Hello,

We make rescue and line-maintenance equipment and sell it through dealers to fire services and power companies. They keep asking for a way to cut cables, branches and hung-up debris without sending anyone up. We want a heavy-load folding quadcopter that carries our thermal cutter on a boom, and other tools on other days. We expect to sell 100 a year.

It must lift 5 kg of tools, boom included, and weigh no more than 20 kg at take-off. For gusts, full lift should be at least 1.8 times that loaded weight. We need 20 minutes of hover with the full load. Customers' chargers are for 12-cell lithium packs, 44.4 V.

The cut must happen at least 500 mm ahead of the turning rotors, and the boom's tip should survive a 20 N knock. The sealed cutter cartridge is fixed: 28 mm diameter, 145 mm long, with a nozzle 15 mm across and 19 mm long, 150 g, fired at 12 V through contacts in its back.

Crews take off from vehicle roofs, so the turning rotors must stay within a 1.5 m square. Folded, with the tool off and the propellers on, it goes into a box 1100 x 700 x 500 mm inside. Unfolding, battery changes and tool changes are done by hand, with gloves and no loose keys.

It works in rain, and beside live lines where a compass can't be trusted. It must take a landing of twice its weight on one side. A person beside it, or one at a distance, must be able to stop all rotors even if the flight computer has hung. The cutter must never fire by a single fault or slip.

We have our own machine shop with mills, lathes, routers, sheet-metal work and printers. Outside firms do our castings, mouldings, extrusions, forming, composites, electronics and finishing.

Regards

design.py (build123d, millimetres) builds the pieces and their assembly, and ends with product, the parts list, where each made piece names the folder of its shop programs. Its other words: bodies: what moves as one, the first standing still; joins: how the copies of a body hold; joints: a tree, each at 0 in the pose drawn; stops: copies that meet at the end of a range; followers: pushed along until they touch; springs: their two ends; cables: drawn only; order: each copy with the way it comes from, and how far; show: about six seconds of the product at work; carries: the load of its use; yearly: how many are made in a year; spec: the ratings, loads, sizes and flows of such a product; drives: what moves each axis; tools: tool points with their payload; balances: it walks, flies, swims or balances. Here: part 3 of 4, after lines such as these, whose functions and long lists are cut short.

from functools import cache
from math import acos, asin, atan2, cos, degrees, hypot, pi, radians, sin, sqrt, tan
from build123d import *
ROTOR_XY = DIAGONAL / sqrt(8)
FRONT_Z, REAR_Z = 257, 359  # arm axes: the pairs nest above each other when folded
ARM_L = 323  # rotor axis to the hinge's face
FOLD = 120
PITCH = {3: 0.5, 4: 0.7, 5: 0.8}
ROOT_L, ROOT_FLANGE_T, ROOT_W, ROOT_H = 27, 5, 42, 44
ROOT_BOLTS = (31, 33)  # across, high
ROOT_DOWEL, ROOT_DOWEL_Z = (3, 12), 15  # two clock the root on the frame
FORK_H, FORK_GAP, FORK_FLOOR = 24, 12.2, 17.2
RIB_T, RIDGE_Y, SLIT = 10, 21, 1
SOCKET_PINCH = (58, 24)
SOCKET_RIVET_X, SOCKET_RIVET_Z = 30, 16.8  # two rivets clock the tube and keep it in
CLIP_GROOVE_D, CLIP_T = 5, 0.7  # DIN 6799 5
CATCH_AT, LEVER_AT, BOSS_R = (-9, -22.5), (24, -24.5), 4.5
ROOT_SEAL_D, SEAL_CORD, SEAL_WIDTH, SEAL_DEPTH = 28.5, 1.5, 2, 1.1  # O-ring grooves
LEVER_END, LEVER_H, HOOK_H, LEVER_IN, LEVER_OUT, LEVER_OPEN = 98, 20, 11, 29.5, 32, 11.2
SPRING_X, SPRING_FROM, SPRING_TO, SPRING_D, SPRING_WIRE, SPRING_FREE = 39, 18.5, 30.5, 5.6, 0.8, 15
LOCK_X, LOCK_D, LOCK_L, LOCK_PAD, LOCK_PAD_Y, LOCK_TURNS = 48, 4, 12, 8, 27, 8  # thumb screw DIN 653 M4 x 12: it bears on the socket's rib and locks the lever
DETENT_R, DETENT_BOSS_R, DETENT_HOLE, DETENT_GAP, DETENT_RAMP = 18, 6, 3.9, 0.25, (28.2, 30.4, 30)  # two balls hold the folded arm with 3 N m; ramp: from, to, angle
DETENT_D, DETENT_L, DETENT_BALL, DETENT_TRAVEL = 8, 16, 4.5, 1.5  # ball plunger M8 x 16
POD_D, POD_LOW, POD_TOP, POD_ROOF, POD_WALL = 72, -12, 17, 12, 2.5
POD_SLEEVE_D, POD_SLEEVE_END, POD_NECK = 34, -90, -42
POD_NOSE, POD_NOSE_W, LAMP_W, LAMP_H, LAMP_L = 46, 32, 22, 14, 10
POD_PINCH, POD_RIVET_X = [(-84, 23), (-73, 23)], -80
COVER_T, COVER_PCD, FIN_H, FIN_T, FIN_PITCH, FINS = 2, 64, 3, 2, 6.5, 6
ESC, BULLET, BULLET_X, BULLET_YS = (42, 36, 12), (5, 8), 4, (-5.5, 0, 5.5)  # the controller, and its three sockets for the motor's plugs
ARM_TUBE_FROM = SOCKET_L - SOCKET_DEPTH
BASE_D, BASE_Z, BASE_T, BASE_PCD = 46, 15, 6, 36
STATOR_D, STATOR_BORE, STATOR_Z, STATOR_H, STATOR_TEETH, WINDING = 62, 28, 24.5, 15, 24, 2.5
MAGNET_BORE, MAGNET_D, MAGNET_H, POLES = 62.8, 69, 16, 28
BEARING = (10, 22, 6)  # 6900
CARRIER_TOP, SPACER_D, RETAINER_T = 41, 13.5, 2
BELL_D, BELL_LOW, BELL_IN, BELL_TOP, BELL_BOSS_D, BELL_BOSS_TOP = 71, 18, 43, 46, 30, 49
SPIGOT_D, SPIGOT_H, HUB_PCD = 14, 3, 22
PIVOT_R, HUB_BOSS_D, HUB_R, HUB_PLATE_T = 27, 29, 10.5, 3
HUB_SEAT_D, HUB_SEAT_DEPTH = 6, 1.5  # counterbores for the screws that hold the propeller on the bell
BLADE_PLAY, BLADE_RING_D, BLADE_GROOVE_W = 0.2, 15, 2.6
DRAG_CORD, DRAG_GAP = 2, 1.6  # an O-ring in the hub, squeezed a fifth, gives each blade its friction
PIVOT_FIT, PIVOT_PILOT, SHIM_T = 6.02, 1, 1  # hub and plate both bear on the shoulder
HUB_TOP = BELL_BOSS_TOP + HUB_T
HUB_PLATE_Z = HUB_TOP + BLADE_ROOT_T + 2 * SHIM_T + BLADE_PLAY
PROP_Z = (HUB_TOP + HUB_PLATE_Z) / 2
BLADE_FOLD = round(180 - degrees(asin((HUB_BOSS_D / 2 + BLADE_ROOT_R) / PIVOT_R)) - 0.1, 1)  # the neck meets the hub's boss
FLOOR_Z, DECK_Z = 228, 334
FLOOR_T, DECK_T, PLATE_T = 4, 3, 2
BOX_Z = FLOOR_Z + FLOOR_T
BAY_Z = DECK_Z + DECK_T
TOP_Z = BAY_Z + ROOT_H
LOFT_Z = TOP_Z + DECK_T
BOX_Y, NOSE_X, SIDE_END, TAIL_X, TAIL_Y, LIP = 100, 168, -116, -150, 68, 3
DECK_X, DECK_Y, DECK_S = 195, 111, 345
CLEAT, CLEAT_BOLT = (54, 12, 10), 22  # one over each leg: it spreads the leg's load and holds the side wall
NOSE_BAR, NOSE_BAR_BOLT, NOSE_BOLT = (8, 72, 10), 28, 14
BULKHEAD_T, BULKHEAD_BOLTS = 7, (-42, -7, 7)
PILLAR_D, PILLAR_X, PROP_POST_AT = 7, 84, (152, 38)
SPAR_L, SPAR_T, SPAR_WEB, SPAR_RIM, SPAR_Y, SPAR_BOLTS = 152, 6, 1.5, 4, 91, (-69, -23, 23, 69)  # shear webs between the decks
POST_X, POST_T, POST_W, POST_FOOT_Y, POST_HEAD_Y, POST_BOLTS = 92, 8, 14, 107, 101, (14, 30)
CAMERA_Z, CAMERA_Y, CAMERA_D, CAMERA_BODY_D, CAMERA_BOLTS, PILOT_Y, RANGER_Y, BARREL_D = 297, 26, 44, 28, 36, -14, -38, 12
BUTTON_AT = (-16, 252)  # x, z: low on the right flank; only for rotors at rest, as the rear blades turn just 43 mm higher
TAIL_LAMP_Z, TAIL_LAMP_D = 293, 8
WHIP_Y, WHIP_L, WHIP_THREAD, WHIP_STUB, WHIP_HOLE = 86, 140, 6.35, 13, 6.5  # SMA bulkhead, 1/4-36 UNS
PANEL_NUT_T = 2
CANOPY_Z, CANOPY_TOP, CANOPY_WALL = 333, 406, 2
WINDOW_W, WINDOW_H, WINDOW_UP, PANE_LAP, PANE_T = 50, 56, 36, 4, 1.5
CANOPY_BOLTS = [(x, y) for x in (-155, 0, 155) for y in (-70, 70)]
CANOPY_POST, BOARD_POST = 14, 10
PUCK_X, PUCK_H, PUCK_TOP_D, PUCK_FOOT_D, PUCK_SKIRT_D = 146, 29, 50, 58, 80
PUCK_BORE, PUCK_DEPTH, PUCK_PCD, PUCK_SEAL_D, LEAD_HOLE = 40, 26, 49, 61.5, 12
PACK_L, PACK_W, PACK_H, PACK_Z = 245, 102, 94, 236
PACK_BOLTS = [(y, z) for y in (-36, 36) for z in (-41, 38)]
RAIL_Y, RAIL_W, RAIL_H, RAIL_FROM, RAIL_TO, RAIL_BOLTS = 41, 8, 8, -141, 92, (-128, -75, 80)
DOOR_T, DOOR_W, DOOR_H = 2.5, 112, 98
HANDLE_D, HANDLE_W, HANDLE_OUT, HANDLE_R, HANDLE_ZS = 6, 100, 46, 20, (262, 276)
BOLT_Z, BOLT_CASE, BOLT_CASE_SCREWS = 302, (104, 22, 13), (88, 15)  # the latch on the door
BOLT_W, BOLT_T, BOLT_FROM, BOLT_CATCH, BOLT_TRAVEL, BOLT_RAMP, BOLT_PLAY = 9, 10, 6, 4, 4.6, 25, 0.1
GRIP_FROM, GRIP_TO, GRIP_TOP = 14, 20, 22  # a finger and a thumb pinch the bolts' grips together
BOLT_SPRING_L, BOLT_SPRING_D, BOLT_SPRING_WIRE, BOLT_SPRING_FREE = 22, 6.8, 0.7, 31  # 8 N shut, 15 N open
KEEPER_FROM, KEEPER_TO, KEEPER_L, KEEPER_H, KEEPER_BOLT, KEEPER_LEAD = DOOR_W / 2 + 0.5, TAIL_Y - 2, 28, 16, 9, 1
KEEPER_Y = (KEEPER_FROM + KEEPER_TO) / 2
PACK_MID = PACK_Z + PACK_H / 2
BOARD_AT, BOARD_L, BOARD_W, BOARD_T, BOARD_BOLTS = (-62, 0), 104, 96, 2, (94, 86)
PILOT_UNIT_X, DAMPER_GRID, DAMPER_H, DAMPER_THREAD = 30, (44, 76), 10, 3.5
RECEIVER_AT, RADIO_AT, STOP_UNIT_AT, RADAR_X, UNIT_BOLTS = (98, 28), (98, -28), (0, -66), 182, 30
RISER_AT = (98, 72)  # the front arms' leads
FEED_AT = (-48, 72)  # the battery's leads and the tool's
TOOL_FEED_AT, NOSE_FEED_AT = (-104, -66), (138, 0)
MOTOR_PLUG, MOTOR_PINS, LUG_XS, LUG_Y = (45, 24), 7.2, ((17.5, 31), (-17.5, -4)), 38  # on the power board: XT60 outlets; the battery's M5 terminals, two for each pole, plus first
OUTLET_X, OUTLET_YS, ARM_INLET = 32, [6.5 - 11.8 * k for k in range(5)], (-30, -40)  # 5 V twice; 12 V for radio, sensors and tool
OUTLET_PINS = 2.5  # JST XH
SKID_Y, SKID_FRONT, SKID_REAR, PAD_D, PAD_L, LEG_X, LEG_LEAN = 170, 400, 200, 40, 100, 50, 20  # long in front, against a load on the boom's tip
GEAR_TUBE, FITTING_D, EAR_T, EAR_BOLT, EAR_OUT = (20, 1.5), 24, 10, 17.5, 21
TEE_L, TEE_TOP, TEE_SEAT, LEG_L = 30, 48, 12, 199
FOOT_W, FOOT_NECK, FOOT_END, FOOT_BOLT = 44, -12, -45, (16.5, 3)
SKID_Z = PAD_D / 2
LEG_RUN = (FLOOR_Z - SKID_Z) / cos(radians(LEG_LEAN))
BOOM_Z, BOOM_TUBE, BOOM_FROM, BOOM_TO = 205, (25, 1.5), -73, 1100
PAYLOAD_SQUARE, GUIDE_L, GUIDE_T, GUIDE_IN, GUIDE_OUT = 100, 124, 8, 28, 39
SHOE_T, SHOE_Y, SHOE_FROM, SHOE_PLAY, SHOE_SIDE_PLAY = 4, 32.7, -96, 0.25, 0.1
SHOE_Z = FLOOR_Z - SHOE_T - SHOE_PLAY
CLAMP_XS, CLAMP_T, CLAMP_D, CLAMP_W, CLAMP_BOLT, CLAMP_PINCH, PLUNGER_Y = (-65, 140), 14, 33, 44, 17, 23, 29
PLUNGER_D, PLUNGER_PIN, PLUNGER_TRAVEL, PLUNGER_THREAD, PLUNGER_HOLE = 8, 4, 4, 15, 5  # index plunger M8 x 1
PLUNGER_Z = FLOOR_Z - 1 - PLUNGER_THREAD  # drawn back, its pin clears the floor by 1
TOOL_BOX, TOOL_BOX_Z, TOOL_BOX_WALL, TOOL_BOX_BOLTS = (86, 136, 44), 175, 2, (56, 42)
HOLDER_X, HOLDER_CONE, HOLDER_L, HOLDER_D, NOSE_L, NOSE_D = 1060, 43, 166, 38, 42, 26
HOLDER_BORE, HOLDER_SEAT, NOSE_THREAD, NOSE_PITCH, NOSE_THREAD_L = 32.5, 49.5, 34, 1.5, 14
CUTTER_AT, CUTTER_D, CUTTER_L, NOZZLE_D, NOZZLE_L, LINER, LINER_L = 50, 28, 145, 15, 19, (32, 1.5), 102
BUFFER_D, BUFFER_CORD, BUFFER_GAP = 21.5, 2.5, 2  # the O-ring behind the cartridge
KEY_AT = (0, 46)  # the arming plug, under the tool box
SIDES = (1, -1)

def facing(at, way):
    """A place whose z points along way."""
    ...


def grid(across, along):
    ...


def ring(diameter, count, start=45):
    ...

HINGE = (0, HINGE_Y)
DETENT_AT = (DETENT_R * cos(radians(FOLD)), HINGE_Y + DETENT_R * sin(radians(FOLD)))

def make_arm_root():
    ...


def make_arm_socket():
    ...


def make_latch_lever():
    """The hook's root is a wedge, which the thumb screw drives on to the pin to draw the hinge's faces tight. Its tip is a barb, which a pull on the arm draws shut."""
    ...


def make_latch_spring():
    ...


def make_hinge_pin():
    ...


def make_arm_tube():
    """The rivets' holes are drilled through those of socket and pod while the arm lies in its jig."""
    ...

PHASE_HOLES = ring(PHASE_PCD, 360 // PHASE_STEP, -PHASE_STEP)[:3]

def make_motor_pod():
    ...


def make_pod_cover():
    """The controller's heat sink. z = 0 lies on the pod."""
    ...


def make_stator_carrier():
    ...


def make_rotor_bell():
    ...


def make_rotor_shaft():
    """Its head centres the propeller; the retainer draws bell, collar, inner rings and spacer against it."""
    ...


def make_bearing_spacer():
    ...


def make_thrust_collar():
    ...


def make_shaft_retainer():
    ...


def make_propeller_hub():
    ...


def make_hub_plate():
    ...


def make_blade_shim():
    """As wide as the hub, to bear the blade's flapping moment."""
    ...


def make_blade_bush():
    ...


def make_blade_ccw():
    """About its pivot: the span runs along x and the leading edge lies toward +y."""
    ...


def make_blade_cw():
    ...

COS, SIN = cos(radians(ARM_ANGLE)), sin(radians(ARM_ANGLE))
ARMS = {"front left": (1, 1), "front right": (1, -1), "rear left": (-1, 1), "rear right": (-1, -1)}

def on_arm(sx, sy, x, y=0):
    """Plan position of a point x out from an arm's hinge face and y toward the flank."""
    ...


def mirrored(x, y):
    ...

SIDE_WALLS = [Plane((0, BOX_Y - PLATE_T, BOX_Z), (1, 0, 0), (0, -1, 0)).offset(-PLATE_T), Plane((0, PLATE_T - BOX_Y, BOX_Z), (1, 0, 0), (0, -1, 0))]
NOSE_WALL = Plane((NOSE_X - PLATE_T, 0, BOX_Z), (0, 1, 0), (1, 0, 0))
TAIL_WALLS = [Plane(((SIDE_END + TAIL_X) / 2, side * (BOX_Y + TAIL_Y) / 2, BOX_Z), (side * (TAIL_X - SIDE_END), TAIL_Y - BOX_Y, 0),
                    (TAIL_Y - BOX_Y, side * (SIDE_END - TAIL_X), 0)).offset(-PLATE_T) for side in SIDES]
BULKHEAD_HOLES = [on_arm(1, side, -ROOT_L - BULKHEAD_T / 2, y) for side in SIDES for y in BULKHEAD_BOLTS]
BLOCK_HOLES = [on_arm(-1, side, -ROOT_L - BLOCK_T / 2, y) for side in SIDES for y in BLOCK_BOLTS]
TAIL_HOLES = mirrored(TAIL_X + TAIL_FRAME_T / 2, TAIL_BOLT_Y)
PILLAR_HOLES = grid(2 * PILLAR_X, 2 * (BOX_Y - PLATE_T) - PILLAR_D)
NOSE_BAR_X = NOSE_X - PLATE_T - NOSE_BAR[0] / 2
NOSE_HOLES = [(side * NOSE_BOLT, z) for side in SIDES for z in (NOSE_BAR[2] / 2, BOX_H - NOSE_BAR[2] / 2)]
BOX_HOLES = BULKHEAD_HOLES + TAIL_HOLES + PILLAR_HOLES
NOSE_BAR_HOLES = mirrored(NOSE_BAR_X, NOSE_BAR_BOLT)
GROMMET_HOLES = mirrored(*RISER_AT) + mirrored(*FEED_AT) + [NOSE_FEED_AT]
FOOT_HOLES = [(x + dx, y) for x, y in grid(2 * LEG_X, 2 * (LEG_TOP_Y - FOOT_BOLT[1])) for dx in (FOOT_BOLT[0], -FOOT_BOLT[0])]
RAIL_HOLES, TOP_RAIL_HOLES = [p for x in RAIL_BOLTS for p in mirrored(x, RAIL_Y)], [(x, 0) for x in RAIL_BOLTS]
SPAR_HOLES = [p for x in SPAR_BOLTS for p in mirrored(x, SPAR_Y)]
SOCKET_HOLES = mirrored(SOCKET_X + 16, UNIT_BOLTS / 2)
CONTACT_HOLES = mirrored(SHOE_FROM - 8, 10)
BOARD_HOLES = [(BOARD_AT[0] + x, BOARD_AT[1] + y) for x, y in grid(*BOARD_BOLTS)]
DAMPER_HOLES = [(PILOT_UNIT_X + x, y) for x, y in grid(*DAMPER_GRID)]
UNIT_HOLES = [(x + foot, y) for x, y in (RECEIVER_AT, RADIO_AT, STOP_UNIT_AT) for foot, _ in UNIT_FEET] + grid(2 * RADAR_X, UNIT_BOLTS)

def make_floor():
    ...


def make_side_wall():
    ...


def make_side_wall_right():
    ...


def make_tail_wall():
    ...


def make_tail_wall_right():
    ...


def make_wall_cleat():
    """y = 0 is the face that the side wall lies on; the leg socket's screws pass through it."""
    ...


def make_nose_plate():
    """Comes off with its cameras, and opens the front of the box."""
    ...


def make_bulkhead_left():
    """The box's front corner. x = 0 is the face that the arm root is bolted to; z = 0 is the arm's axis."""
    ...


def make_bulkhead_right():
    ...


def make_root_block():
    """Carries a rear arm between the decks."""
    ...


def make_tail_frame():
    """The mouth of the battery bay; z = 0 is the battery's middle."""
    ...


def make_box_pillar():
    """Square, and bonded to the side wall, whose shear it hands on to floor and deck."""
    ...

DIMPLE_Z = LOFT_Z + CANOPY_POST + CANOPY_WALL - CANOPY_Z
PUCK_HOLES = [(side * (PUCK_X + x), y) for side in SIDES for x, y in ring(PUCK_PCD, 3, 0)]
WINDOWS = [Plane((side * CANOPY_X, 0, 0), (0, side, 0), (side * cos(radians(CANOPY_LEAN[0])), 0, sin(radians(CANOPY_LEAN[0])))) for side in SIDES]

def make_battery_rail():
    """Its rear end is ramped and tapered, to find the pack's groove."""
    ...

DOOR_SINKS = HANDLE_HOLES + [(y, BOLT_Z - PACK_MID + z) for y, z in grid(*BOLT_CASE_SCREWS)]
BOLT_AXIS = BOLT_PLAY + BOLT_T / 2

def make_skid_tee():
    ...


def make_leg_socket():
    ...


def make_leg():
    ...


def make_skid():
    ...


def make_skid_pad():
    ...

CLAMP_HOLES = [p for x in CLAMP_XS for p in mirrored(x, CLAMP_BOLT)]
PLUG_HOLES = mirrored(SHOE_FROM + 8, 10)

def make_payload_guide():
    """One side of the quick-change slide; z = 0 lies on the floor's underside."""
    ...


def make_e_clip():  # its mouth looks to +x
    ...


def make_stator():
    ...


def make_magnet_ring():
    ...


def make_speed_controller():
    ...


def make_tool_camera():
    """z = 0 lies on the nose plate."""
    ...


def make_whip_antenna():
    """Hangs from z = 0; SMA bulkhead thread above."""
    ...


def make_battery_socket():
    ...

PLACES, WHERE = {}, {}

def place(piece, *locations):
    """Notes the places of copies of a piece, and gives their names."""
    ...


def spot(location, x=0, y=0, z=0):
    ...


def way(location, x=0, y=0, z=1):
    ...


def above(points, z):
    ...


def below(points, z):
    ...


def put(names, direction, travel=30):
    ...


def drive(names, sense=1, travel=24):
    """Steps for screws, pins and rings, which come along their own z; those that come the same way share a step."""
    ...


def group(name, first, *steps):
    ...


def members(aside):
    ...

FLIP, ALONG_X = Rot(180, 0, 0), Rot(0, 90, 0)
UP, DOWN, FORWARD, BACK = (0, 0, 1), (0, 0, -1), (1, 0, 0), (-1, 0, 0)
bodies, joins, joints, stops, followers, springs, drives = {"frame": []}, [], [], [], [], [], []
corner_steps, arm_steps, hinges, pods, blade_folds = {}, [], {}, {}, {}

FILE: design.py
for arm, (sx, sy) in ARMS.items():
    height, out = FRONT_Z if sx > 0 else REAR_Z, (sx * COS, sy * SIN, 0)
    hinge = hinges[arm] = Plane((*on_arm(sx, sy, 0), height), out, (0, 0, sx * sy)).location  # turned over on two of the arms
    pod = pods[arm] = Plane((sx * ROTOR_XY, sy * ROTOR_XY, height), out, (0, 0, sx)).location  # the rear motors hang
    upright = Plane(spot(hinge, *HINGE), out, UP).location
    rotor = pod * Rot(0, 0, 90)
    thrust, outward, latch_side = way(pod), way(hinge, 1, 0, 0), way(hinge, 0, -1, 0)
    downward = way(pod, z=-1)

    # The fixed half of the hinge
    carrier = "Root block" if sx < 0 else "Bulkhead left" if sy > 0 else "Bulkhead right"
    mount = place(carrier, Plane(spot(hinge, -ROOT_L), out, UP).location)
    root = place("Arm root", hinge)
    root_bolts = place("Cap screw M4x12", *[hinge * facing((ROOT_FLANGE_T - ROOT_L, y, z), FORWARD) for y, z in grid(*ROOT_BOLTS)])
    dowels = place("Root dowel", *[hinge * facing((-ROOT_L - BULKHEAD_T, 0, side * ROOT_DOWEL_Z), FORWARD) for side in SIDES])
    catch = place("Catch pin", hinge * Pos(*CATCH_AT, -FORK_H / 2))
    noses = [hinge * facing((*DETENT_AT, side * (RIB_T / 2 + DETENT_GAP)), (0, 0, -side)) for side in SIDES]
    detents, balls = place("Detent body", *noses), place("Detent ball", *noses)
    root_seal = place("Root seal", hinge * Pos(-SEAL_DEPTH / 2, 0, 0) * ALONG_X)
    corner_steps[arm] = group(f"{arm} corner", mount, put(dowels, outward), put(root, outward), drive(root_bolts), drive(catch, travel=30), put(root_seal, outward),
                              [put([detent, ball], way(at, z=-1), 12) for detent, ball, at in zip(detents, balls, noses)])

    # The motor
    stator_carrier = place("Stator carrier", pod)
    stator = place("Stator", pod * Pos(0, 0, STATOR_Z))
    seats = [pod * Pos(0, 0, z) for z in (BASE_Z, CARRIER_TOP - BEARING[2])]
    outer, inner = place("Bearing outer ring", *seats), place("Bearing inner ring", *seats)
    spacer = place("Bearing spacer", pod * Pos(0, 0, BASE_Z + BEARING[2]))
    collar = place("Thrust collar", pod * Pos(0, 0, CARRIER_TOP))
    bell, shaft = place("Rotor bell", rotor), place("Rotor shaft", rotor)
    magnets = place("Magnet ring", rotor * Pos(0, 0, STATOR_Z + (STATOR_H - MAGNET_H) / 2))
    retainer = place("Shaft retainer", pod * Pos(0, 0, BASE_Z - RETAINER_T))
    retainer_screw = place("Button screw M4x10", pod * Pos(0, 0, BASE_Z - RETAINER_T) * FLIP)
    bell_steps = group(f"{arm} bell", bell, put(magnets, downward), put(shaft, thrust, 45), put(collar, downward))
    motor_steps = group(f"{arm} motor", stator_carrier, put(stator, thrust), put([outer[0], inner[0]], downward), put(spacer, thrust), put([outer[1], inner[1]], thrust),
                        bell_steps, put([f"@{arm} bell"], thrust, 40), put(retainer, downward), drive(retainer_screw))

    # The propeller: diagonal rotors turn the same way
    hub = place("Propeller hub", rotor * Pos(0, 0, BELL_BOSS_TOP))
    hub_plate = place("Hub plate", rotor * Pos(0, 0, HUB_PLATE_Z))
    hub_screws = place("Cap screw M3x25", *[rotor * at for at in above(ring(HUB_PCD, 4), HUB_PLATE_Z + HUB_PLATE_T - HUB_SEAT_DEPTH)])
    pivots = [rotor * Rot(0, 0, turn) * Pos(PIVOT_R, 0, 0) for turn in (0, 180)]
    middles = [at * Pos(0, 0, PROP_Z + BLADE_PLAY / 2) * (Location() if sx > 0 else FLIP) for at in pivots]
    blades, eyes = place("Blade CW" if sx * sy > 0 else "Blade CCW", *middles), place("Blade bush", *middles)
    rings = place("Blade ring", *[at * Pos(0, 0, HUB_TOP + BLADE_PLAY - DRAG_GAP / 2) for at in pivots])
    under = place("Blade shim", *[at * Pos(0, 0, HUB_TOP + BLADE_PLAY) for at in pivots])
    over = place("Blade shim", *[at * Pos(0, 0, HUB_PLATE_Z - SHIM_T) for at in pivots])
    pivot_screws = place("Blade pivot", *[at * Pos(0, 0, HUB_TOP - PIVOT_PILOT) for at in pivots])
    propeller_steps = group(f"{arm} propeller", hub, put(rings, thrust), put(under, thrust), *[[group(blade, [eye], put([blade], thrust)), put([f"@{blade}"], thrust)] for blade, eye in zip(blades, eyes)],
                            put(over, thrust), put(hub_plate, thrust), drive(pivot_screws))

    # The pod and the arm
    housing = place("Motor pod", pod)
    lead_bush, phase_bushes = place("Lead bush", pod * Pos(POD_NECK, 0, 0) * ALONG_X), place("Phase bush", *[pod * at for at in above(PHASE_HOLES, POD_ROOF)])
    base_screws = place("Button screw M4x8", *[pod * at for at in below(ring(BASE_PCD, 4), POD_ROOF)])
    cover, controller = place("Pod cover", pod * Pos(0, 0, POD_LOW)), place("Speed controller", pod * Pos(0, 0, POD_LOW))
    lamp = place("Position lamp", pod * Pos(POD_NOSE - LAMP_L / 2, 0, POD_LOW + 0.1))
    cover_screws = place("Button screw M3x8", *[pod * at for at in below(ring(COVER_PCD, 4), POD_LOW - COVER_T)])
    pod_screws = place("Cap screw M3x10", *[pod * at for at in below(POD_PINCH, -RIB_T / 2)])
    socket = place("Arm socket", hinge)
    bushes = place("Hinge bush", hinge * Pos(*HINGE, RIB_T / 2), hinge * Pos(*HINGE, -RIB_T / 2) * FLIP)
    arm_tube = place("Arm tube", pod * Pos(ARM_TUBE_FROM - ARM_L, 0, 0) * ALONG_X)
    rivets = place("Arm rivet", pod * Pos(POD_RIVET_X, 0, -POD_SLEEVE_D / 2) * FLIP, *[hinge * facing((SOCKET_RIVET_X, 0, side * SOCKET_RIVET_Z), (0, 0, side)) for side in SIDES])
    socket_screw = place("Cap screw M3x10", hinge * Pos(*SOCKET_PINCH, RIB_T / 2))
    whole = group(f"{arm} arm", housing, put(lead_bush, way(hinge, -1, 0, 0), 60), put(phase_bushes, thrust), motor_steps,
                  put([f"@{arm} motor"], thrust, 40), drive(base_screws, travel=40), put(lamp, downward),
                  group(f"{arm} controller", cover, put(controller, thrust)), put([f"@{arm} controller"], downward), drive(cover_screws),
                  put(arm_tube, way(hinge, -1, 0, 0), 55), drive(pod_screws), put(socket, way(hinge, -1, 0, 0), 60), drive(socket_screw), drive(rivets), drive(bushes),
                  propeller_steps, put([f"@{arm} propeller"], thrust), drive(hub_screws, travel=30))
    pin = place("Hinge pin", upright * Pos(0, 0, FORK_H / 2))
    clip = place("E-clip", upright * Pos(0, 0, -FORK_H / 2 - 0.15 - CLIP_T) * Rot(0, 0, 180))
    spring = place("Latch spring", hinge * facing((SPRING_X, -SPRING_FROM, 0), (0, -1, 0)))
    lever, lever_pin = place("Latch lever", hinge), place("Lever pin", hinge * Pos(*LEVER_AT, -LEVER_H / 2))
    lock_at = hinge * facing((LOCK_X, -RIDGE_Y - LOCK_L, 0), (0, -1, 0))
    lock = place("Lock screw", lock_at)
    arm_steps += [whole, put([f"@{arm} arm"], outward, 40), *drive(pin, travel=30), put(clip, outward, 10), put(spring, latch_side),
                  {"put": lever, "turn": {"at": spot(hinge, *LEVER_AT), "axis": way(hinge), "angle": LEVER_OPEN}, "from": latch_side, "travel": 30}, *drive(lever_pin), *drive(lock)]

    turning = bell + shaft + magnets + inner + spacer + collar + retainer + retainer_screw + hub + hub_plate + hub_screws + rings + under + over + pivot_screws
    bodies[f"{arm} arm"] = [name for name in members(whole) if name not in turning + blades + eyes] + spring + lever_pin
    bodies[f"{arm} lever"], bodies[f"{arm} lock"], bodies[f"{arm} rotor"] = lever, lock, turning
    joins += [[*catch, *root, "glue"], [*lever_pin, *socket, "glue"], *[[dowel, *mount, "press"] for dowel in dowels], *[[blade, eye, "overmould"] for blade, eye in zip(blades, eyes)],
              *[[bush, *socket, "press"] for bush in bushes], [*arm_tube, *socket, "clamp"], [*arm_tube, *housing, "clamp"],
              [*stator, *stator_carrier, "glue"], *[[race, *stator_carrier, "glue"] for race in outer], [*magnets, *bell, "glue"], [*shaft, *bell, "press"],
              [*controller, *cover, "glue"], *[[part, *housing, "glue"] for part in lamp + lead_bush + phase_bushes], [*root_seal, *root, "glue"],
              [*retainer_screw, *shaft, "glue"], *[[screw, *hub, "glue"] for screw in pivot_screws], *[[screw, *bell, "glue"] for screw in hub_screws]]  # the last three: threadlocker
    blade_folds[arm] = {f"{arm} blade {k + 1}": side * 90 for k, side in enumerate(SIDES)}  # both blades lie along the arm
    joints += [{"name": f"{arm} fold", "type": "hinge", "on": "frame", "moves": f"{arm} arm", "at": spot(hinge, *HINGE), "axis": way(hinge), "range": [0, FOLD],
                "after": {f"{arm} lock": 360 * LOCK_TURNS, f"{arm} latch": LEVER_OPEN, **blade_folds[arm]}, "holds_by": lever + catch},
               {"name": f"{arm} latch", "type": "hinge", "on": f"{arm} arm", "moves": f"{arm} lever", "at": spot(hinge, *LEVER_AT), "axis": way(hinge), "range": [0, LEVER_OPEN],
                "after": {f"{arm} lock": 360 * LOCK_TURNS}},
               {"name": f"{arm} lock", "type": "screw", "on": f"{arm} lever", "moves": f"{arm} lock", "at": spot(lock_at), "axis": latch_side, "pitch": PITCH[LOCK_D],
                "range": [0, 360 * 2 * LOCK_TURNS], "comes_out": True, "holds_by": lock + socket},
               {"name": f"{arm} spin", "type": "hinge", "on": f"{arm} arm", "moves": f"{arm} rotor", "at": spot(pod, z=STATOR_Z), "axis": [0, 0, -sx * sy]}]
    stops += [{"joint": f"{arm} fold", "at": end, "between": socket + root} for end in (0, FOLD)]
    stops += [{"joint": f"{arm} latch", "at": 0, "between": lever + catch}, {"joint": f"{arm} latch", "at": LEVER_OPEN, "between": lever + arm_tube},
              {"joint": f"{arm} lock", "at": 0, "between": lock + socket}]
    for k, (detent, ball, at) in enumerate(zip(detents, balls, noses)):
        name = f"{arm} detent {k + 1}"
        bodies[name] = [ball]
        joints.append({"name": name, "type": "slide", "on": "frame", "moves": name, "at": spot(at), "axis": way(at, z=-1), "range": [0, DETENT_TRAVEL],
                       "holds_by": [detent, ball]})  # its own spring keeps it out
        followers.append({"joint": name, "between": [ball, *socket], "toward": -1})
    for k, (blade, at) in enumerate(zip(blades, pivots)):
        name = f"{arm} blade {k + 1}"
        bodies[name] = [blade, eyes[k]]
        joints.append({"name": name, "type": "hinge", "on": f"{arm} rotor", "moves": name, "at": spot(at, z=PROP_Z), "axis": thrust, "range": [-BLADE_FOLD, BLADE_FOLD],
                       "holds_by": [under[k], blade]})
        stops += [{"joint": name, "at": side * BLADE_FOLD, "between": [blade, *hub]} for side in SIDES]
    springs.append({"copy": spring[0], "from": [f"{arm} arm", spot(hinge, SPRING_X, -SPRING_FROM)], "to": [f"{arm} lever", spot(hinge, SPRING_X, -SPRING_TO)]})
    # Direct drive; 170 rpm/V gives 0.056 N m/A: 27 A rated, 53 A peak. The propeller lifts 45 N with 1.3 N m at 3500 rpm, and 92 N with 2.6 N m at 5000 rpm
    drives.append({"joint": f"{arm} spin", "by": stator + magnets, "rated": 1.5, "peak": 3, "speed": 5000 * 6, "brake": False})

# Landing gear
gear_steps = []
for side, name in zip(SIDES, ("left gear", "right gear")):
    lean = Rot(0, 0, 90 + 90 * side) * Rot(-LEG_LEAN, 0, 0)
    feet = [Pos(end * LEG_X, side * SKID_Y, SKID_Z) * lean for end in SIDES]
    heads = [at * Pos(0, 0, LEG_RUN) * Rot(0, 0, 180) for at in feet]
    skid = place("Skid", Pos(-SKID_REAR, side * SKID_Y, SKID_Z) * ALONG_X)
    pads = place("Skid pad", *[Pos(x, side * SKID_Y, SKID_Z) * ALONG_X for x in (SKID_FRONT - PAD_L, -SKID_REAR)])
    tees, legs, sockets = place("Skid tee", *feet), place("Leg", *[at * Pos(0, 0, TEE_SEAT) for at in feet]), place("Leg socket", *heads)
    screws = place("Cap screw M3x10", *[at * screw for at in feet for screw in below([(end * (TEE_L / 2 - 5), EAR_BOLT + 0.5) for end in SIDES], -EAR_T / 2)],
                   *[at * facing((EAR_T / 2, EAR_BOLT, TEE_TOP - 6), FORWARD) for at in feet], *[at * facing((EAR_T / 2, EAR_BOLT, FOOT_END + 6), FORWARD) for at in heads])
    gear_steps += [group(name, skid, put(tees[:1], FORWARD, SKID_FRONT - 20), put(tees[1:], BACK, 180), put(legs, way(feet[0]), 45), put(sockets, way(feet[0]), 45), drive(screws),
                         put(pads[:1], FORWARD, 110), put(pads[1:], BACK, 110)), put([f"@{name}"], DOWN)]
    joins += [*[[tee, *skid, "clamp"] for tee in tees], *[[leg, fitting, "clamp"] for leg, fitting in zip(legs + legs, tees + sockets)], *[[pad, *skid, "glue"] for pad in pads]]

# The box
floor = place("Floor", Pos(0, 0, FLOOR_Z))
rails = place("Battery rail", *above(mirrored(0, RAIL_Y), BOX_Z), Pos(0, 0, DECK_Z) * FLIP)
pillars = place("Box pillar", *above(PILLAR_HOLES, BOX_Z))
tail_frame = place("Tail frame", Pos(TAIL_X, 0, PACK_MID))
side_walls = place("Side wall", SIDE_WALLS[0].location) + place("Side wall right", SIDE_WALLS[1].location)
tail_walls = place("Tail wall", TAIL_WALLS[0].location) + place("Tail wall right", TAIL_WALLS[1].location)
cleat_places = [Pos(x, y, BOX_Z) * Rot(0, 0, 0 if y > 0 else 180) for x, y in grid(2 * LEG_X, 2 * (BOX_Y - PLATE_T))]
button_at = facing((BUTTON_AT[0], -BOX_Y, BUTTON_AT[1]), (0, -1, 0))
lamp_at = TAIL_WALLS[1].location * Pos(0, TAIL_LAMP_Z - BOX_Z, PLATE_T)
guides = place("Payload guide", *[Pos(0, 0, FLOOR_Z) * Rot(0, 0, turn) for turn in (0, 180)])
battery_socket = place("Battery socket", Pos(SOCKET_HOLES[0][0], 0, BOX_Z))
contact_socket = place("Payload socket", Pos(CONTACT_HOLES[0][0], 0, FLOOR_Z) * FLIP)
whips, whip_nuts = place("Whip antenna", *above(mirrored(0, WHIP_Y), FLOOR_Z)), place("Antenna nut", *above(mirrored(0, WHIP_Y), BOX_Z))
on_nose = lambda y, z=0: NOSE_WALL.location * Pos(y, CAMERA_Z - BOX_Z, PLATE_T + z)
nose_steps = group("nose", place("Nose plate", NOSE_WALL.location), put(place("Tool camera", on_nose(CAMERA_Y)), FORWARD),
                   drive(place("Button screw M3x8", *[on_nose(CAMERA_Y) * at for at in below(mirrored(0, CAMERA_BOLTS / 2), -PLATE_T)])),
                   put(place("Pilot camera", on_nose(PILOT_Y)) + place("Rangefinder", on_nose(RANGER_Y)), FORWARD),
                   put(place("Panel nut", on_nose(PILOT_Y, -PLATE_T - PANEL_NUT_T), on_nose(RANGER_Y, -PLATE_T - PANEL_NUT_T)), BACK))
nose_bars = place("Nose bar", Pos(NOSE_BAR_X, 0, BOX_Z + NOSE_BAR[2] / 2), Pos(NOSE_BAR_X, 0, DECK_Z - NOSE_BAR[2] / 2))
button = place("Arming button body", button_at) + place("Arming button cap", button_at)
wall_steps = [group("right flank", side_walls[1:], put(button, way(button_at)), drive(place("Panel nut", button_at * Pos(0, 0, -PLATE_T - PANEL_NUT_T)), -1)),
              group("right tail", tail_walls[1:], drive(place("Tail lamp", lamp_at)), drive(place("Lamp nut", lamp_at * Pos(0, 0, -PLATE_T - PANEL_NUT_T)), -1)),
              put(side_walls[:1], UP), put(["@right flank"], UP),
              *drive(place("Button screw M3x8", *[at * facing((side * CLEAT_BOLT, PLATE_T, CLEAT[2] / 2), (0, 1, 0)) for at in cleat_places for side in SIDES])),
              put(tail_walls[:1], UP), put(["@right tail"], UP)]
box_steps = [{"put": floor}, put(place("Floor grommet", Pos(*TOOL_FEED_AT, BOX_Z)), UP), corner_steps["front left"], corner_steps["front right"]]
for name, screws in (*zip(rails, (RAIL_HOLES[::2], RAIL_HOLES[1::2])), *zip(pillars, [[hole] for hole in PILLAR_HOLES]), (nose_bars[0], NOSE_BAR_HOLES), (*tail_frame, TAIL_HOLES),
                     ("@front left corner", BULKHEAD_HOLES[:3]), ("@front right corner", BULKHEAD_HOLES[3:]), (*battery_socket, SOCKET_HOLES)):
    box_steps += [put([name], UP), *drive(place("Countersunk screw M3x10", *below(screws, FLOOR_Z)))]  # each is screwed down while it is held
box_steps += [put(guides, DOWN), *drive(place("Button screw M4x10", *above(grid(PAYLOAD_SQUARE, PAYLOAD_SQUARE), BOX_Z))),
              put(contact_socket, DOWN), *drive(place("Button screw M3x10", *above(CONTACT_HOLES, BOX_Z))), put(place("Wall cleat", *cleat_places), UP), *gear_steps,
              *drive(place("Button screw M4x20", *above(FOOT_HOLES, BOX_Z + CLEAT[2]))), put(whips, DOWN), put(whip_nuts, UP), *wall_steps]
joins += [*[[wall, *floor, "glue"] for wall in side_walls + tail_walls], *[[pillar, side_walls[y < 0], "glue"] for pillar, (x, y) in zip(pillars, PILLAR_HOLES)]]

# The avionics bay
BOARD_Z, UNIT_Z = BAY_Z + BOARD_POST, BAY_Z + DAMPER_H
post_places = [Pos(x, y, BAY_Z) * Rot(0, 0, 0 if y > 0 else 180) for x, y in grid(2 * POST_X, 2 * DECK_Y)]
deck_steps = group("mid deck", place("Mid deck", Pos(0, 0, DECK_Z)), put(place("Deck grommet", *above(GROMMET_HOLES, BAY_Z)), UP),
                   put(nose_bars[1:] + rails[2:], DOWN), drive(place("Button screw M3x8", *above(NOSE_BAR_HOLES + TOP_RAIL_HOLES, BAY_Z))),
                   put(place("Board standoff", *above(BOARD_HOLES, BAY_Z)) + place("Damper", *above(DAMPER_HOLES, BAY_Z)), UP),
                   put(place("RTK receiver", Pos(*RECEIVER_AT, BAY_Z)) + place("Radio", Pos(*RADIO_AT, BAY_Z)) + place("Radar", *above([(RADAR_X, 0), (-RADAR_X, 0)], BAY_Z)), UP),
                   put(place("Stop receiver", Pos(*STOP_UNIT_AT, BAY_Z)), UP),
                   drive(place("Button screw M3x8", *below(BOARD_HOLES + UNIT_HOLES, DECK_Z)) + place("Button screw M3x6", *below(DAMPER_HOLES, DECK_Z))),
                   put(place("Power board", Pos(*BOARD_AT, BOARD_Z)) + place("Flight controller", Pos(PILOT_UNIT_X, 0, UNIT_Z)), UP),
                   drive(place("Button screw M3x6", *above(BOARD_HOLES, BOARD_Z + BOARD_T)) + place("Button screw M3x5", *above(DAMPER_HOLES, UNIT_Z + 2))),
                   put(place("Bay post", *post_places) + place("Bay pillar", *above(mirrored(*PROP_POST_AT), BAY_Z)), UP),
                   drive(place("Button screw M3x8", *below(grid(2 * POST_X, 2 * POST_FOOT_Y) + mirrored(*PROP_POST_AT), DECK_Z))),
                   put(place("Bay spar", *[Rot(0, 0, turn) * Pos(0, SPAR_Y, BAY_Z) for turn in (0, 180)]), UP), drive(place("Button screw M3x8", *below(SPAR_HOLES, DECK_Z))),
                   corner_steps["rear left"], put(["@rear left corner"], UP), corner_steps["rear right"], put(["@rear right corner"], UP),
                   drive(place("Button screw M4x10", *below(BLOCK_HOLES, DECK_Z))))
top_steps = group("top deck", place("Top deck", Pos(0, 0, TOP_Z)), put(place("Canopy standoff", *above(CANOPY_BOLTS, LOFT_Z)), UP),
                  drive(place("Button screw M3x8", *below(CANOPY_BOLTS, TOP_Z))))
panels = place("Bay panel", *[Plane((0, y, DECK_Z), (1, 0, 0), (0, -1, 0)).location for y in (DECK_Y + PLATE_T, -DECK_Y)])
bay_steps = [deck_steps, put(["@mid deck"], UP), *drive(place("Button screw M3x8", *above(BOX_HOLES, BAY_Z))),
             nose_steps, {"put": ["@nose"], "path": [[6, 0, 0], [0, 0, -3], [40, 0, 0]]},
             *drive(place("Button screw M3x8", *[NOSE_WALL.location * at for at in above(NOSE_HOLES, PLATE_T)])), top_steps, put(["@top deck"], UP),
             *drive(place("Button screw M3x8", *above(grid(2 * POST_X, 2 * POST_HEAD_Y) + mirrored(*PROP_POST_AT) + SPAR_HOLES, LOFT_Z))),
             *drive(place("Button screw M4x10", *above(BLOCK_HOLES, LOFT_Z))), *[{"put": [panel], "path": [[0, 3 * side, 0], [0, 0, 60]]} for panel, side in zip(panels, SIDES)],
             *drive(place("Button screw M3x8", *[at * facing((0, PLATE_T, z), (0, 1, 0)) for at in post_places for z in POST_BOLTS]))]

# The canopy
canopy = place("Canopy", Pos(0, 0, CANOPY_Z))
puck_places = [Pos(side * PUCK_X, 0, CANOPY_TOP) * Rot(0, 0, 90 - 90 * side) for side in SIDES]
panes = place("Window", *[Pos(0, 0, CANOPY_Z) * plane.location * Pos(0, WINDOW_UP, -CANOPY_WALL - PANE_T) for plane in WINDOWS])
radomes = place("Radome", *puck_places)
antennas = place("GNSS antenna", *[at * Pos(0, 0, PUCK_DEPTH - 20) for at in puck_places])
seals = place("Radome seal", *[at * Pos(0, 0, SEAL_DEPTH / 2) for at in puck_places])
puck_steps = [step for k, end in enumerate(("front puck", "rear puck")) for step in (group(end, [radomes[k]], put([antennas[k]], DOWN), put([seals[k]], DOWN)), put([f"@{end}"], UP))]
canopy_steps = [group("canopy", canopy, drive(panes, -1, 10), puck_steps, drive(place("Button screw M3x8", *below(PUCK_HOLES, CANOPY_TOP - CANOPY_WALL)))), put(["@canopy"], UP, 90),
                *drive(place("Button screw M3x8", *above(CANOPY_BOLTS, CANOPY_Z + DIMPLE_Z)))]
joins += [*[[pane, *canopy, "glue"] for pane in panes], *[[antenna, radome, "glue"] for antenna, radome in zip(antennas, radomes)]]

# The battery
door = Plane((TAIL_X - DOOR_T, 0, PACK_MID), (0, 1, 0), FORWARD).location
pack = place("Battery pack", Pos(TAIL_X, 0, PACK_MID))
bolt_places = [Plane((TAIL_X - DOOR_T, 0, BOLT_Z), (0, side, 0), BACK).location for side in SIDES]
bolt_case, bolts, keepers = place("Bolt case", bolt_places[0]), place("Battery bolt", *bolt_places), place("Bolt keeper", *bolt_places)
bolt_spring = place("Bolt spring", bolt_places[0] * Pos(-BOLT_SPRING_L / 2, 0, BOLT_AXIS) * ALONG_X)
keeper_screws = place("Cap screw M3x25", *[at * screw for at in bolt_places for screw in above(mirrored(KEEPER_Y, KEEPER_BOLT), KEEPER_H - DOOR_T)])

latch_steps = group("door latch", bolt_case, group("bolts", bolts[:1], put(bolt_spring, (0, -1, 0)), put(bolts[1:], (0, -1, 0))), put(["@bolts"], FORWARD))
door_steps = group("door", place("Battery door", door), put(place("Handle bar", *[Pos(TAIL_X - DOOR_T, 0, z) for z in HANDLE_ZS]), BACK), latch_steps, put(["@door latch"], BACK),
                   drive(place("Countersunk screw M3x10", *[door * at for at in above(DOOR_SINKS, DOOR_T)])))
battery_steps = group("battery", pack, door_steps, put(["@door"], BACK), drive(place("Button screw M4x10", *[door * at for at in below(PACK_BOLTS, 0)])))
bodies["battery"] = [name for name in members(battery_steps) if name not in bolts]
joints.append({"name": "battery slide", "type": "slide", "on": "frame", "moves": "battery", "at": [TAIL_X + PACK_L / 2, 0, PACK_MID], "axis": list(BACK), "range": [0, PACK_L + 15],
               "after": {"left catch": BOLT_TRAVEL, "right catch": BOLT_TRAVEL}, "comes_out": True, "holds_by": [bolts[0], keepers[0]]})
bolt_seats = []
for name, bolt, at in zip(("left catch", "right catch"), bolts, bolt_places):
    bodies[name] = [bolt]
    joints.append({"name": name, "type": "slide", "on": "battery", "moves": name, "at": spot(at, GRIP_TO, 0, BOLT_AXIS), "axis": way(at, -1, 0, 0), "range": [0, BOLT_TRAVEL]})
    stops += [{"joint": name, "at": end, "between": [bolt, *bolt_case]} for end in (0, BOLT_TRAVEL)]
    bolt_seats.append([name, spot(at, BOLT_SPRING_L / 2, 0, BOLT_AXIS)])
springs.append({"copy": bolt_spring[0], "from": bolt_seats[1], "to": bolt_seats[0]})
stops.append({"joint": "battery slide", "at": 0, "between": ["Battery door-1", *tail_frame]})

# The tool
on_boom = lambda x: Pos(x, 0, BOOM_Z) * ALONG_X
clamp_places = [Pos(x, 0, BOOM_Z) for x in CLAMP_XS]
plunger_at = Pos(CLAMP_XS[1], PLUNGER_Y, PLUNGER_Z) * FLIP
shoe, boom, holder = place("Tool shoe", Pos(0, 0, SHOE_Z)), place("Boom", on_boom(BOOM_FROM)), place("Tool holder", on_boom(HOLDER_X))
clamps = place("Boom clamp rear", clamp_places[0]) + place("Boom clamp front", clamp_places[1])
tool_box, firing_unit = place("Tool box", Pos(0, 0, TOOL_BOX_Z)), place("Firing unit", Pos(0, -46, TOOL_BOX_Z + TOOL_BOX_WALL))
inserts = place("Insert", *above(grid(*TOOL_BOX_BOLTS), SHOE_Z))
plunger = place("Plunger body", plunger_at) + place("Plunger pin", plunger_at)
liner, cutter = place("Tool liner", on_boom(HOLDER_X + HOLDER_SEAT)), place("Cutter cartridge", on_boom(HOLDER_X + CUTTER_AT))
buffer, bung = place("Cartridge seal", on_boom(HOLDER_X + CUTTER_AT - BUFFER_GAP / 2)), place("Boom bung", on_boom(BOOM_FROM))
cutter_contact = place("Cutter contact", on_boom(HOLDER_X + CUTTER_AT - BUFFER_GAP))
key_at = Pos(*KEY_AT, TOOL_BOX_Z) * FLIP
key, key_nut = place("Arming socket", key_at) + place("Arming plug", key_at), place("Panel nut", Pos(*KEY_AT, TOOL_BOX_Z + TOOL_BOX_WALL))
tool_steps = group("tool", shoe, put(clamps + place("Payload plug", Pos(PLUG_HOLES[0][0], 0, SHOE_Z) * FLIP), DOWN),
                   group("tool box", tool_box, put(inserts + firing_unit, UP, 50), put(key, DOWN), put(key_nut, UP, 50)), put(["@tool box"], DOWN),
                   drive(place("Countersunk screw M3x10", *above(CLAMP_HOLES + PLUG_HOLES + grid(*TOOL_BOX_BOLTS), SHOE_Z + SHOE_T))),
                   put(boom, FORWARD, 230), drive(place("Cap screw M3x10", *[at * facing((0, -EAR_T / 2, -CLAMP_PINCH), (0, -1, 0)) for at in clamp_places])),
                   put(holder, FORWARD, 50), put(cutter_contact, FORWARD, 130), put(bung, BACK, 14), put(buffer, FORWARD, 125),
                   put(liner, FORWARD, 125), put(cutter, FORWARD, 125), put(place("Tool nose", on_boom(HOLDER_X + HOLDER_L)), FORWARD, 70))
bodies["tool"] = [name for name in members(tool_steps) if name != key[1]] + plunger[:1]
bodies["plunger"], bodies["arming plug"], bodies["arming button"] = plunger[1:], key[1:], button[1:]
joins += [*[[*boom, clamp, "clamp"] for clamp in clamps], [*holder, *boom, "glue"], [*bung, *boom, "glue"], [*cutter_contact, *holder, "glue"], [*firing_unit, *tool_box, "glue"],
          *[[insert, *tool_box, "press"] for insert in inserts]]  # the inserts are melted in
joints += [{"name": "tool slide", "type": "slide", "on": "frame", "moves": "tool", "at": [0, 0, SHOE_Z], "axis": list(FORWARD), "range": [0, GUIDE_L / 2 - SHOE_FROM + 5],
            "after": {"plunger": PLUNGER_TRAVEL}, "comes_out": True, "holds_by": [plunger[1], *floor]},
           {"name": "plunger", "type": "slide", "on": "tool", "moves": "plunger", "at": spot(plunger_at), "axis": list(DOWN), "range": [0, PLUNGER_TRAVEL],
            "holds_by": plunger},  # its own spring keeps it out
           {"name": "arming button", "type": "slide", "on": "frame", "moves": "arming button", "at": spot(button_at), "axis": way(button_at, z=-1), "range": [0, 1.5],
            "holds_by": button},  # it latches in, and its own spring returns it
           {"name": "arming plug", "type": "slide", "on": "tool", "moves": "arming plug", "at": spot(key_at), "axis": list(DOWN), "range": [0, 12], "comes_out": True,
            "holds_by": key}]  # a push-pull lock keeps it in
stops += [{"joint": "tool slide", "at": 0, "between": shoe + guides[:1]}, {"joint": "arming plug", "at": 0, "between": key}]

order = [*box_steps, *bay_steps, *arm_steps, *canopy_steps, battery_steps, put(["@battery"], BACK, PACK_L + 20), put(keepers, BACK), *drive(keeper_screws, travel=30),
         tool_steps, put(["@tool"], FORWARD, 280), put(plunger, DOWN)]

# ---- Wiring
def lead(d, colour, *stops):
    """A cable through corners (x, y, z), rounded to three diameters; a body's name among them holds for those after it."""
    body, corners, through = "frame", [], []
    for stop in stops:
        if isinstance(stop, str):
            body = stop
        else:
            corners.append((body, Vector(*stop)))
    ways = [(b - a).normalized() for (_, a), (_, b) in zip(corners, corners[1:])]
    for (body, at), before, after in zip(corners, ways[:1] + ways, ways + ways[-1:]):
        back = 3.1 * d * tan(radians(before.get_angle(after)) / 2)
        for point, heading in [(at - before * back, before), (at + after * back, after)] if back > 0.3 else [(at, after)]:
            through.append([body, [round(v, 2) for v in point], [round(v, 4) for v in heading]])
    return {"d": d, "finish": f"{colour} rubber", "through": through}


def on_board(x, y, z):
    return BOARD_AT[0] + x, BOARD_AT[1] + y, z


def arch(start, end, z, *between):
    """Corners of a lead that rises from one socket to height z and comes down on another."""
    return start, (*start[:2], z), *[(x, y, z) for x, y in between], (*end[:2], z), end


# Rails and what hangs on them
#   44.4 V, 52 A in hover, 150 A peak: pack (BMS, fuse, solid-state switch) > battery socket > two 10 AWG leads and two 85 A terminals for each pole > power board's shunt
#   44.4 V, 13 A in hover, 38 A peak each: four XT60 outlets > two 12 AWG leads through root, hinge and tube > 80 A controller > three 14 AWG phase leads with bullet plugs > stator
#   5 V 1 A, twice, from two converters with fused inputs: flight controller's two supply inputs; it feeds the RTK receiver, which feeds both antennas on their coax (4.9 W in all)
#   12 V 1 A, from a third: radio and, through it, the pilot's camera (9 W)
#   12 V 1 A, from a fourth: both radars, rangefinder, tool camera and tail lamp (8.3 W)
#   12 V 1 A, from a fifth, which is off until the stop receiver's arm line enables it: payload socket > plug > firing unit > arming plug > sprung contact > cutter
#   12 V 0.2 A, the pack's fused standby output, ahead of its switch: battery socket > latching arming button > stop receiver (0.5 W) > power board's ground > the pack's minus, which is never switched
#   Stop: the pack's switch conducts only while its enable loop is closed: standby output > arming button > stop receiver's relay > battery socket > enable input.
#     The button, or either of two remote stop transmitters on their own radio link, cuts every rail of the power board and all four drives without the flight controller. The motors are started from the transmitter only.
#     After a remote stop the receiver stays on, so that its two transmitters, both on and released, can close the relay again; with the button out, nothing draws on the pack.
#   Cutter: it fires only with the arming plug in (out, its socket shorts the igniter), the arm line high and the flight controller's fire line high, each on a lead of its own.
#   Signals: flight controller > CAN lead > each controller (which feeds its position lamp), the pack's BMS, radars and rangefinder; cameras > radio > flight controller
#   The motors are sensorless and have no brakes. Grey leads have several cores, the return among them.
#   Keyed plugs, the battery leads' ring lugs under their rubber boots and the braided sleeve on each arm's leads aren't drawn
cables = []
PLUG_Z, UNIT_TOP, LOOP_Z, RUN_Z = BOARD_Z + BOARD_T, UNIT_Z + 12, TOP_Z + 11, TOP_Z - 6
for arm, (sx, sy) in ARMS.items():
    pod, body = pods[arm], f"{arm} arm"
    for d, colour, y, z, pin in ((4, "red", 2.1, -1.6, 1), (4, "black", -2.1, -1.6, -1), (2.5, "grey", 0, -4.3, 0)):
        along = lambda x: spot(pod, x - ARM_L, y * sx * sy, z)
        shift = Vector(spot(pod, z + 2, y * sx * sy, z + 2 - y)) - Vector(spot(pod))
        start = on_board(sx * MOTOR_PLUG[0], sy * MOTOR_PLUG[1] + pin * MOTOR_PINS / 2, PLUG_Z) if pin else (PILOT_UNIT_X + sx * 22, sy * 25, UNIT_TOP)
        if sx > 0:  # forward under the top deck, and down to the bulkhead; a bight beside the battery pays out the 51 mm that folding takes
            riser, bight = ((x + shift.X, sy * RISER_AT[1] + shift.Y) for x in (RISER_AT[0], RISER_AT[0] - 50))
            high, low = DECK_Z - 20 + shift.Z, FRONT_Z + 28 + shift.Z
            inside = [start, (*start[:2], RUN_Z), (*riser, RUN_Z), (*riser, high), (*bight, high), (*bight, low), (*along(-58)[:2], low), along(-58)]
        else:  # a loop in the hatch pays out as the arm folds
            inside = [start, (*start[:2], LOOP_Z), (*along(-108)[:2], LOOP_Z), along(-108)]
        cables.append(lead(d, colour, *inside, along(-20), body, along(20), along(ARM_L - ESC[0] / 2)))
    # Phase and lamp leads lie in loops: with all of them plugged in, the cover comes 60 mm off the pod
    for hole, socket_y, loop_y in zip(PHASE_HOLES[::-1], BULLET_YS, (16.5, 22, -16.5)):
        corners = [hole, (6, loop_y), (-22, loop_y), (-22, socket_y)]
        cables.append(lead(3.5, "black", body, spot(pod, *corners[0], STATOR_Z - WINDING), *[spot(pod, *corner, POD_ROOF - 5) for corner in corners],
                           spot(pod, BULLET_X - BULLET[1] / 2, socket_y, POD_LOW + ESC[2] + 2)))
    for k, colour in ((0, "red"), (2, "black")):
        low, high = POD_LOW + 5, POD_LOW + ESC[2] + 4
        cables.append(lead(1.5, colour, body, *[spot(pod, *at) for at in ((POD_NOSE - LAMP_L, -6 - k, low), (26, -6 - k, low), (26, -6 - k, high), (4, -24 - k, high), (-10 - k, -24 - k, high),
                                                                           (-10 - k, -24 - k, low), (-10 - k, -ESC[1] / 2, low))]))
for colour, lugs, side in zip(("red", "black"), LUG_XS, SIDES):
    for lug, lane in zip(lugs[::side], (-2.9, 2.9)):
        x, low, riser = SOCKET_HOLES[0][0] + lane, BOX_Z + 12 + 2.9 * side, (FEED_AT[0] + 2.9 * side, FEED_AT[1] + lane)
        cables.append(lead(5.5, colour, (x, 23, low), (x, riser[1], low), (*riser, low), (*riser, PLUG_Z + 14 + lane), on_board(lug, LUG_Y, PLUG_Z + 6)))
*pilot_outlets, radio_outlet, sensor_outlet, tool_outlet = [on_board(OUTLET_X, y, PLUG_Z) for y in OUTLET_YS]
sensor_ground = (sensor_outlet[0], sensor_outlet[1] - OUTLET_PINS / 2, PLUG_Z)
RECEIVER_TOP, RADIO_TOP, STOP_TOP, NOSE_IN, PILOT_BACK = BAY_Z + 14, BAY_Z + 18, BAY_Z + 12, NOSE_X - PLATE_T, PILOT_UNIT_X - 23
feeds = [(FEED_AT[0] + x, y - FEED_AT[1]) for x, y in ring(11, 6, 0)]  # places in the right rear grommet
on_stop_unit = lambda x, y: (STOP_UNIT_AT[0] + x, STOP_UNIT_AT[1] + y, STOP_TOP)
up_from = lambda at, z: (at, (*at[:2], z))
cables += [lead(3, "grey", *arch(outlet, (PILOT_BACK, outlet[1], UNIT_TOP), RUN_Z - 4)) for outlet in pilot_outlets]
cables += [lead(3, "grey", *arch(radio_outlet, (RADIO_AT[0] - 16, RADIO_AT[1] - 13, RADIO_TOP), RUN_Z - 2)),
           lead(3, "grey", *up_from(sensor_outlet, RUN_Z - 10), (135, -52, RUN_Z - 10), (140, -12, RUN_Z - 10), (RADAR_X - 8, -12, RUN_Z - 10)),
           lead(3, "grey", *up_from(sensor_outlet, RUN_Z), (-130, -10, RUN_Z), (8 - RADAR_X, -10, RUN_Z)),
           lead(2, "black", *arch(sensor_ground, on_stop_unit(12, 6), RUN_Z - 14)),  # the stop receiver's return
           *[lead(1.5, colour, *arch(sensor_outlet, (feeds[3][0], feeds[3][1] + k, TAIL_LAMP_Z + k), RUN_Z - 7 + k), spot(lamp_at, 0, k, -30), spot(lamp_at, 0, k, -18))
             for colour, k in (("red", 1), ("black", -1))],
           *[lead(2.5, "grey", *up_from((PILOT_UNIT_X + side * 23, 12, UNIT_TOP), RUN_Z), (side * (RADAR_X - 8), 12, RUN_Z)) for side in SIDES],
           *[lead(2.5, colour, (PILOT_UNIT_X + 27, y, UNIT_Z + 5), (RECEIVER_AT[0] - 22, y, UNIT_Z + 1)) for colour, y in (("red", 14), ("black", 17), ("grey", 20))],
           lead(3, "grey", (PILOT_UNIT_X + 27, -16, UNIT_Z + 5), (RADIO_AT[0] - 22, -16, UNIT_Z + 2))]
to_sensor_outlet = lambda z: [(135, -55, z), (*sensor_outlet[:2], z), sensor_outlet]
for (y, depth, high, onward), (dx, dy) in zip(((CAMERA_Y + 2, 22, BAY_Z + 12, [(RADIO_AT[0] + 22, -12, BAY_Z + 12)]), (CAMERA_Y - 2, 22, RUN_Z - 4, to_sensor_outlet(RUN_Z - 4)),
                                               (RANGER_Y + 2, 16, BAY_Z + 12, [(PILOT_UNIT_X + 27, 0, BAY_Z + 12)]), (RANGER_Y - 2, 16, RUN_Z - 7, to_sensor_outlet(RUN_Z - 7)),
                                               (PILOT_Y, 18, BAY_Z + 12, [(RADIO_AT[0] + 22, -20, BAY_Z + 12)])), ring(8, 5, 36)):
    riser = (NOSE_FEED_AT[0] + dx, dy)
    cables.append(lead(2.5, "grey", (NOSE_IN - depth, y, CAMERA_Z), (NOSE_IN - 38, y, CAMERA_Z), (*riser, DECK_Z - 12), (*riser, high), *onward))
for side in SIDES:
    riser = (RISER_AT[0] - 4.5, side * (RISER_AT[1] - 3))
    cables.append(lead(2.5, "black", (0, side * WHIP_Y, FLOOR_Z + WHIP_STUB), (0, side * WHIP_Y, DECK_Z - 10), (*riser, DECK_Z - 10), (*riser, RUN_Z - 8), (RADIO_AT[0] + 8 * side, RADIO_AT[1] + 2.5, RUN_Z - 8),
                       (RADIO_AT[0] + 8 * side, RADIO_AT[1] + 2.5, RADIO_TOP)))
# The antennas' leads lie folded over the hatch: the canopy lifts 150 mm, and a hand reaches their plugs
for side, z, end, *folds in ((1, LOOP_Z + 3, (RECEIVER_AT[0] + 6, 16), (20, 0), (20, 16)), (-1, LOOP_Z + 7, (RECEIVER_AT[0] - 6, 32), (-20, 0), (-20, 16), (-90, 16), (-90, 32))):
    cables.append(lead(2.5, "black", *arch((side * PUCK_X, 0, CANOPY_TOP + PUCK_DEPTH - 20), (*end, RECEIVER_TOP), z, *folds)))
from_pack = lambda k: [(SOCKET_HOLES[0][0] + 4 * k - 4, y, BOX_Z + 10) for y in (-23, -57 - 3 * k)]
button_pole = lambda side: [(BUTTON_AT[0] + 2 * side, depth - BOX_Y, BUTTON_AT[1]) for depth in (18, 34)]
cables += [lead(2, "red", *from_pack(2), (BUTTON_AT[0] + 30, -63, BOX_Z + 10), *button_pole(1)[::-1]),  # the enable loop
           lead(2, "red", *button_pole(-1), *arch((*feeds[0], BUTTON_AT[1]), on_stop_unit(-14, -6), RUN_Z - 14)),
           lead(2, "red", *arch(on_stop_unit(-14, -6), on_stop_unit(12, -6), RUN_Z - 14)),  # the stop receiver's supply, taken ahead of its relay
           lead(2, "black", *from_pack(1), (0, -60, BOX_Z + 10), *arch((*feeds[1], BOX_Z + 10), on_stop_unit(-14, 0), RUN_Z - 17)),
           lead(2.5, "grey", *from_pack(0), (0, -57, BOX_Z + 10), *arch((*feeds[2], BOX_Z + 10), (PILOT_BACK, -18, UNIT_TOP), RUN_Z)),  # the pack's CAN lead
           lead(2.5, "grey", *arch(on_stop_unit(-14, 6), on_board(*ARM_INLET, PLUG_Z), RUN_Z - 10))]  # the tool's arm line
contact_z, firing_top, key_top = FLOOR_Z - 10, TOOL_BOX_Z + TOOL_BOX_WALL + 20, TOOL_BOX_Z + 18
for d, start, high, feed, lane in ((3, tool_outlet, RUN_Z - 13, feeds[4], -1.4), (2.5, (PILOT_BACK, -22, UNIT_TOP), RUN_Z - 3, feeds[5], 1.5)):  # the tool's supply, and its fire line
    x, y, low = TOOL_FEED_AT[0] + lane, TOOL_FEED_AT[1], 275 - 2 * lane
    cables.append(lead(d, "grey", *arch(start, (*feed, low), high), (x, y, low), (x, y, contact_z), (x, -15, contact_z)))
cables += [lead(2.5, "grey", "tool", (SHOE_FROM + 8, -15, contact_z), (SHOE_FROM + 8, -28, contact_z), (-70, -28, BOOM_Z + 2), (-48, -17, BOOM_Z + 2), (-36, -17, BOOM_Z + 2), (-36, -40, BOOM_Z + 2),
                (-14, -40, BOOM_Z + 2), (-14, -40, firing_top)),
           lead(2.5, "grey", "tool", (2, -30, firing_top - 13), *arch((2, 22, firing_top - 13), (2, KEY_AT[1], key_top), BOOM_Z)),
           lead(2.5, "grey", "tool", *up_from((-2, KEY_AT[1], key_top), BOOM_Z - 2), (-36, KEY_AT[1], BOOM_Z - 2), (-36, 15, BOOM_Z - 2), (-50, 18.5, BOOM_Z - 3), (BOOM_FROM - 12, 18.5, BOOM_Z - 3),
                (BOOM_FROM - 12, 0, BOOM_Z), (BOOM_TO, 0, BOOM_Z))]

if __name__ == "__main__":
    assembly = Compound(children=[
        *[at * make_bulkhead_left() for at in PLACES["Bulkhead left"]],  # Bulkhead left
        *[at * make_arm_root() for at in PLACES["Arm root"]],  # Arm root
        *[at * make_stator_carrier() for at in PLACES["Stator carrier"]],  # Stator carrier
        *[at * make_stator() for at in PLACES["Stator"]],  # Stator
        *[at * make_bearing_spacer() for at in PLACES["Bearing spacer"]],  # Bearing spacer
        *[at * make_thrust_collar() for at in PLACES["Thrust collar"]],  # Thrust collar
        *[at * make_rotor_bell() for at in PLACES["Rotor bell"]],  # Rotor bell
        *[at * make_rotor_shaft() for at in PLACES["Rotor shaft"]],  # Rotor shaft
        *[at * make_magnet_ring() for at in PLACES["Magnet ring"]],  # Magnet ring
        *[at * make_shaft_retainer() for at in PLACES["Shaft retainer"]],  # Shaft retainer
        *[at * make_propeller_hub() for at in PLACES["Propeller hub"]],  # Propeller hub
        *[at * make_hub_plate() for at in PLACES["Hub plate"]],  # Hub plate
        *[at * make_blade_cw() for at in PLACES["Blade CW"]],  # Blade CW
        *[at * make_blade_bush() for at in PLACES["Blade bush"]],  # Blade bush
        *[at * make_blade_shim() for at in PLACES["Blade shim"]],  # Blade shim
        *[at * make_motor_pod() for at in PLACES["Motor pod"]],  # Motor pod
        *[at * make_pod_cover() for at in PLACES["Pod cover"]],  # Pod cover
        *[at * make_speed_controller() for at in PLACES["Speed controller"]],  # Speed controller
        *[at * make_arm_socket() for at in PLACES["Arm socket"]],  # Arm socket
        *[at * make_arm_tube() for at in PLACES["Arm tube"]],  # Arm tube
        *[at * make_hinge_pin() for at in PLACES["Hinge pin"]],  # Hinge pin
        *[at * make_e_clip() for at in PLACES["E-clip"]],  # E-clip
        *[at * make_latch_spring() for at in PLACES["Latch spring"]],  # Latch spring
        *[at * make_latch_lever() for at in PLACES["Latch lever"]],  # Latch lever
        *[at * make_bulkhead_right() for at in PLACES["Bulkhead right"]],  # Bulkhead right
        *[at * make_blade_ccw() for at in PLACES["Blade CCW"]],  # Blade CCW
        *[at * make_root_block() for at in PLACES["Root block"]],  # Root block
        *[at * make_skid() for at in PLACES["Skid"]],  # Skid
        *[at * make_skid_pad() for at in PLACES["Skid pad"]],  # Skid pad
        *[at * make_skid_tee() for at in PLACES["Skid tee"]],  # Skid tee
        *[at * make_leg() for at in PLACES["Leg"]],  # Leg
        *[at * make_leg_socket() for at in PLACES["Leg socket"]],  # Leg socket
        *[at * make_floor() for at in PLACES["Floor"]],  # Floor
        *[at * make_battery_rail() for at in PLACES["Battery rail"]],  # Battery rail
        *[at * make_box_pillar() for at in PLACES["Box pillar"]],  # Box pillar
        *[at * make_tail_frame() for at in PLACES["Tail frame"]],  # Tail frame
        *[at * make_side_wall() for at in PLACES["Side wall"]],  # Side wall
        *[at * make_side_wall_right() for at in PLACES["Side wall right"]],  # Side wall right
        *[at * make_tail_wall() for at in PLACES["Tail wall"]],  # Tail wall
        *[at * make_tail_wall_right() for at in PLACES["Tail wall right"]],  # Tail wall right
        *[at * make_wall_cleat() for at in PLACES["Wall cleat"]],  # Wall cleat
        *[at * make_payload_guide() for at in PLACES["Payload guide"]],  # Payload guide
        *[at * make_battery_socket() for at in PLACES["Battery socket"]],  # Battery socket
        *[at * make_whip_antenna() for at in PLACES["Whip antenna"]],  # Whip antenna
        *[at * make_nose_plate() for at in PLACES["Nose plate"]],  # Nose plate
        *[at * make_tool_camera() for at in PLACES["Tool camera"]],  # Tool camera
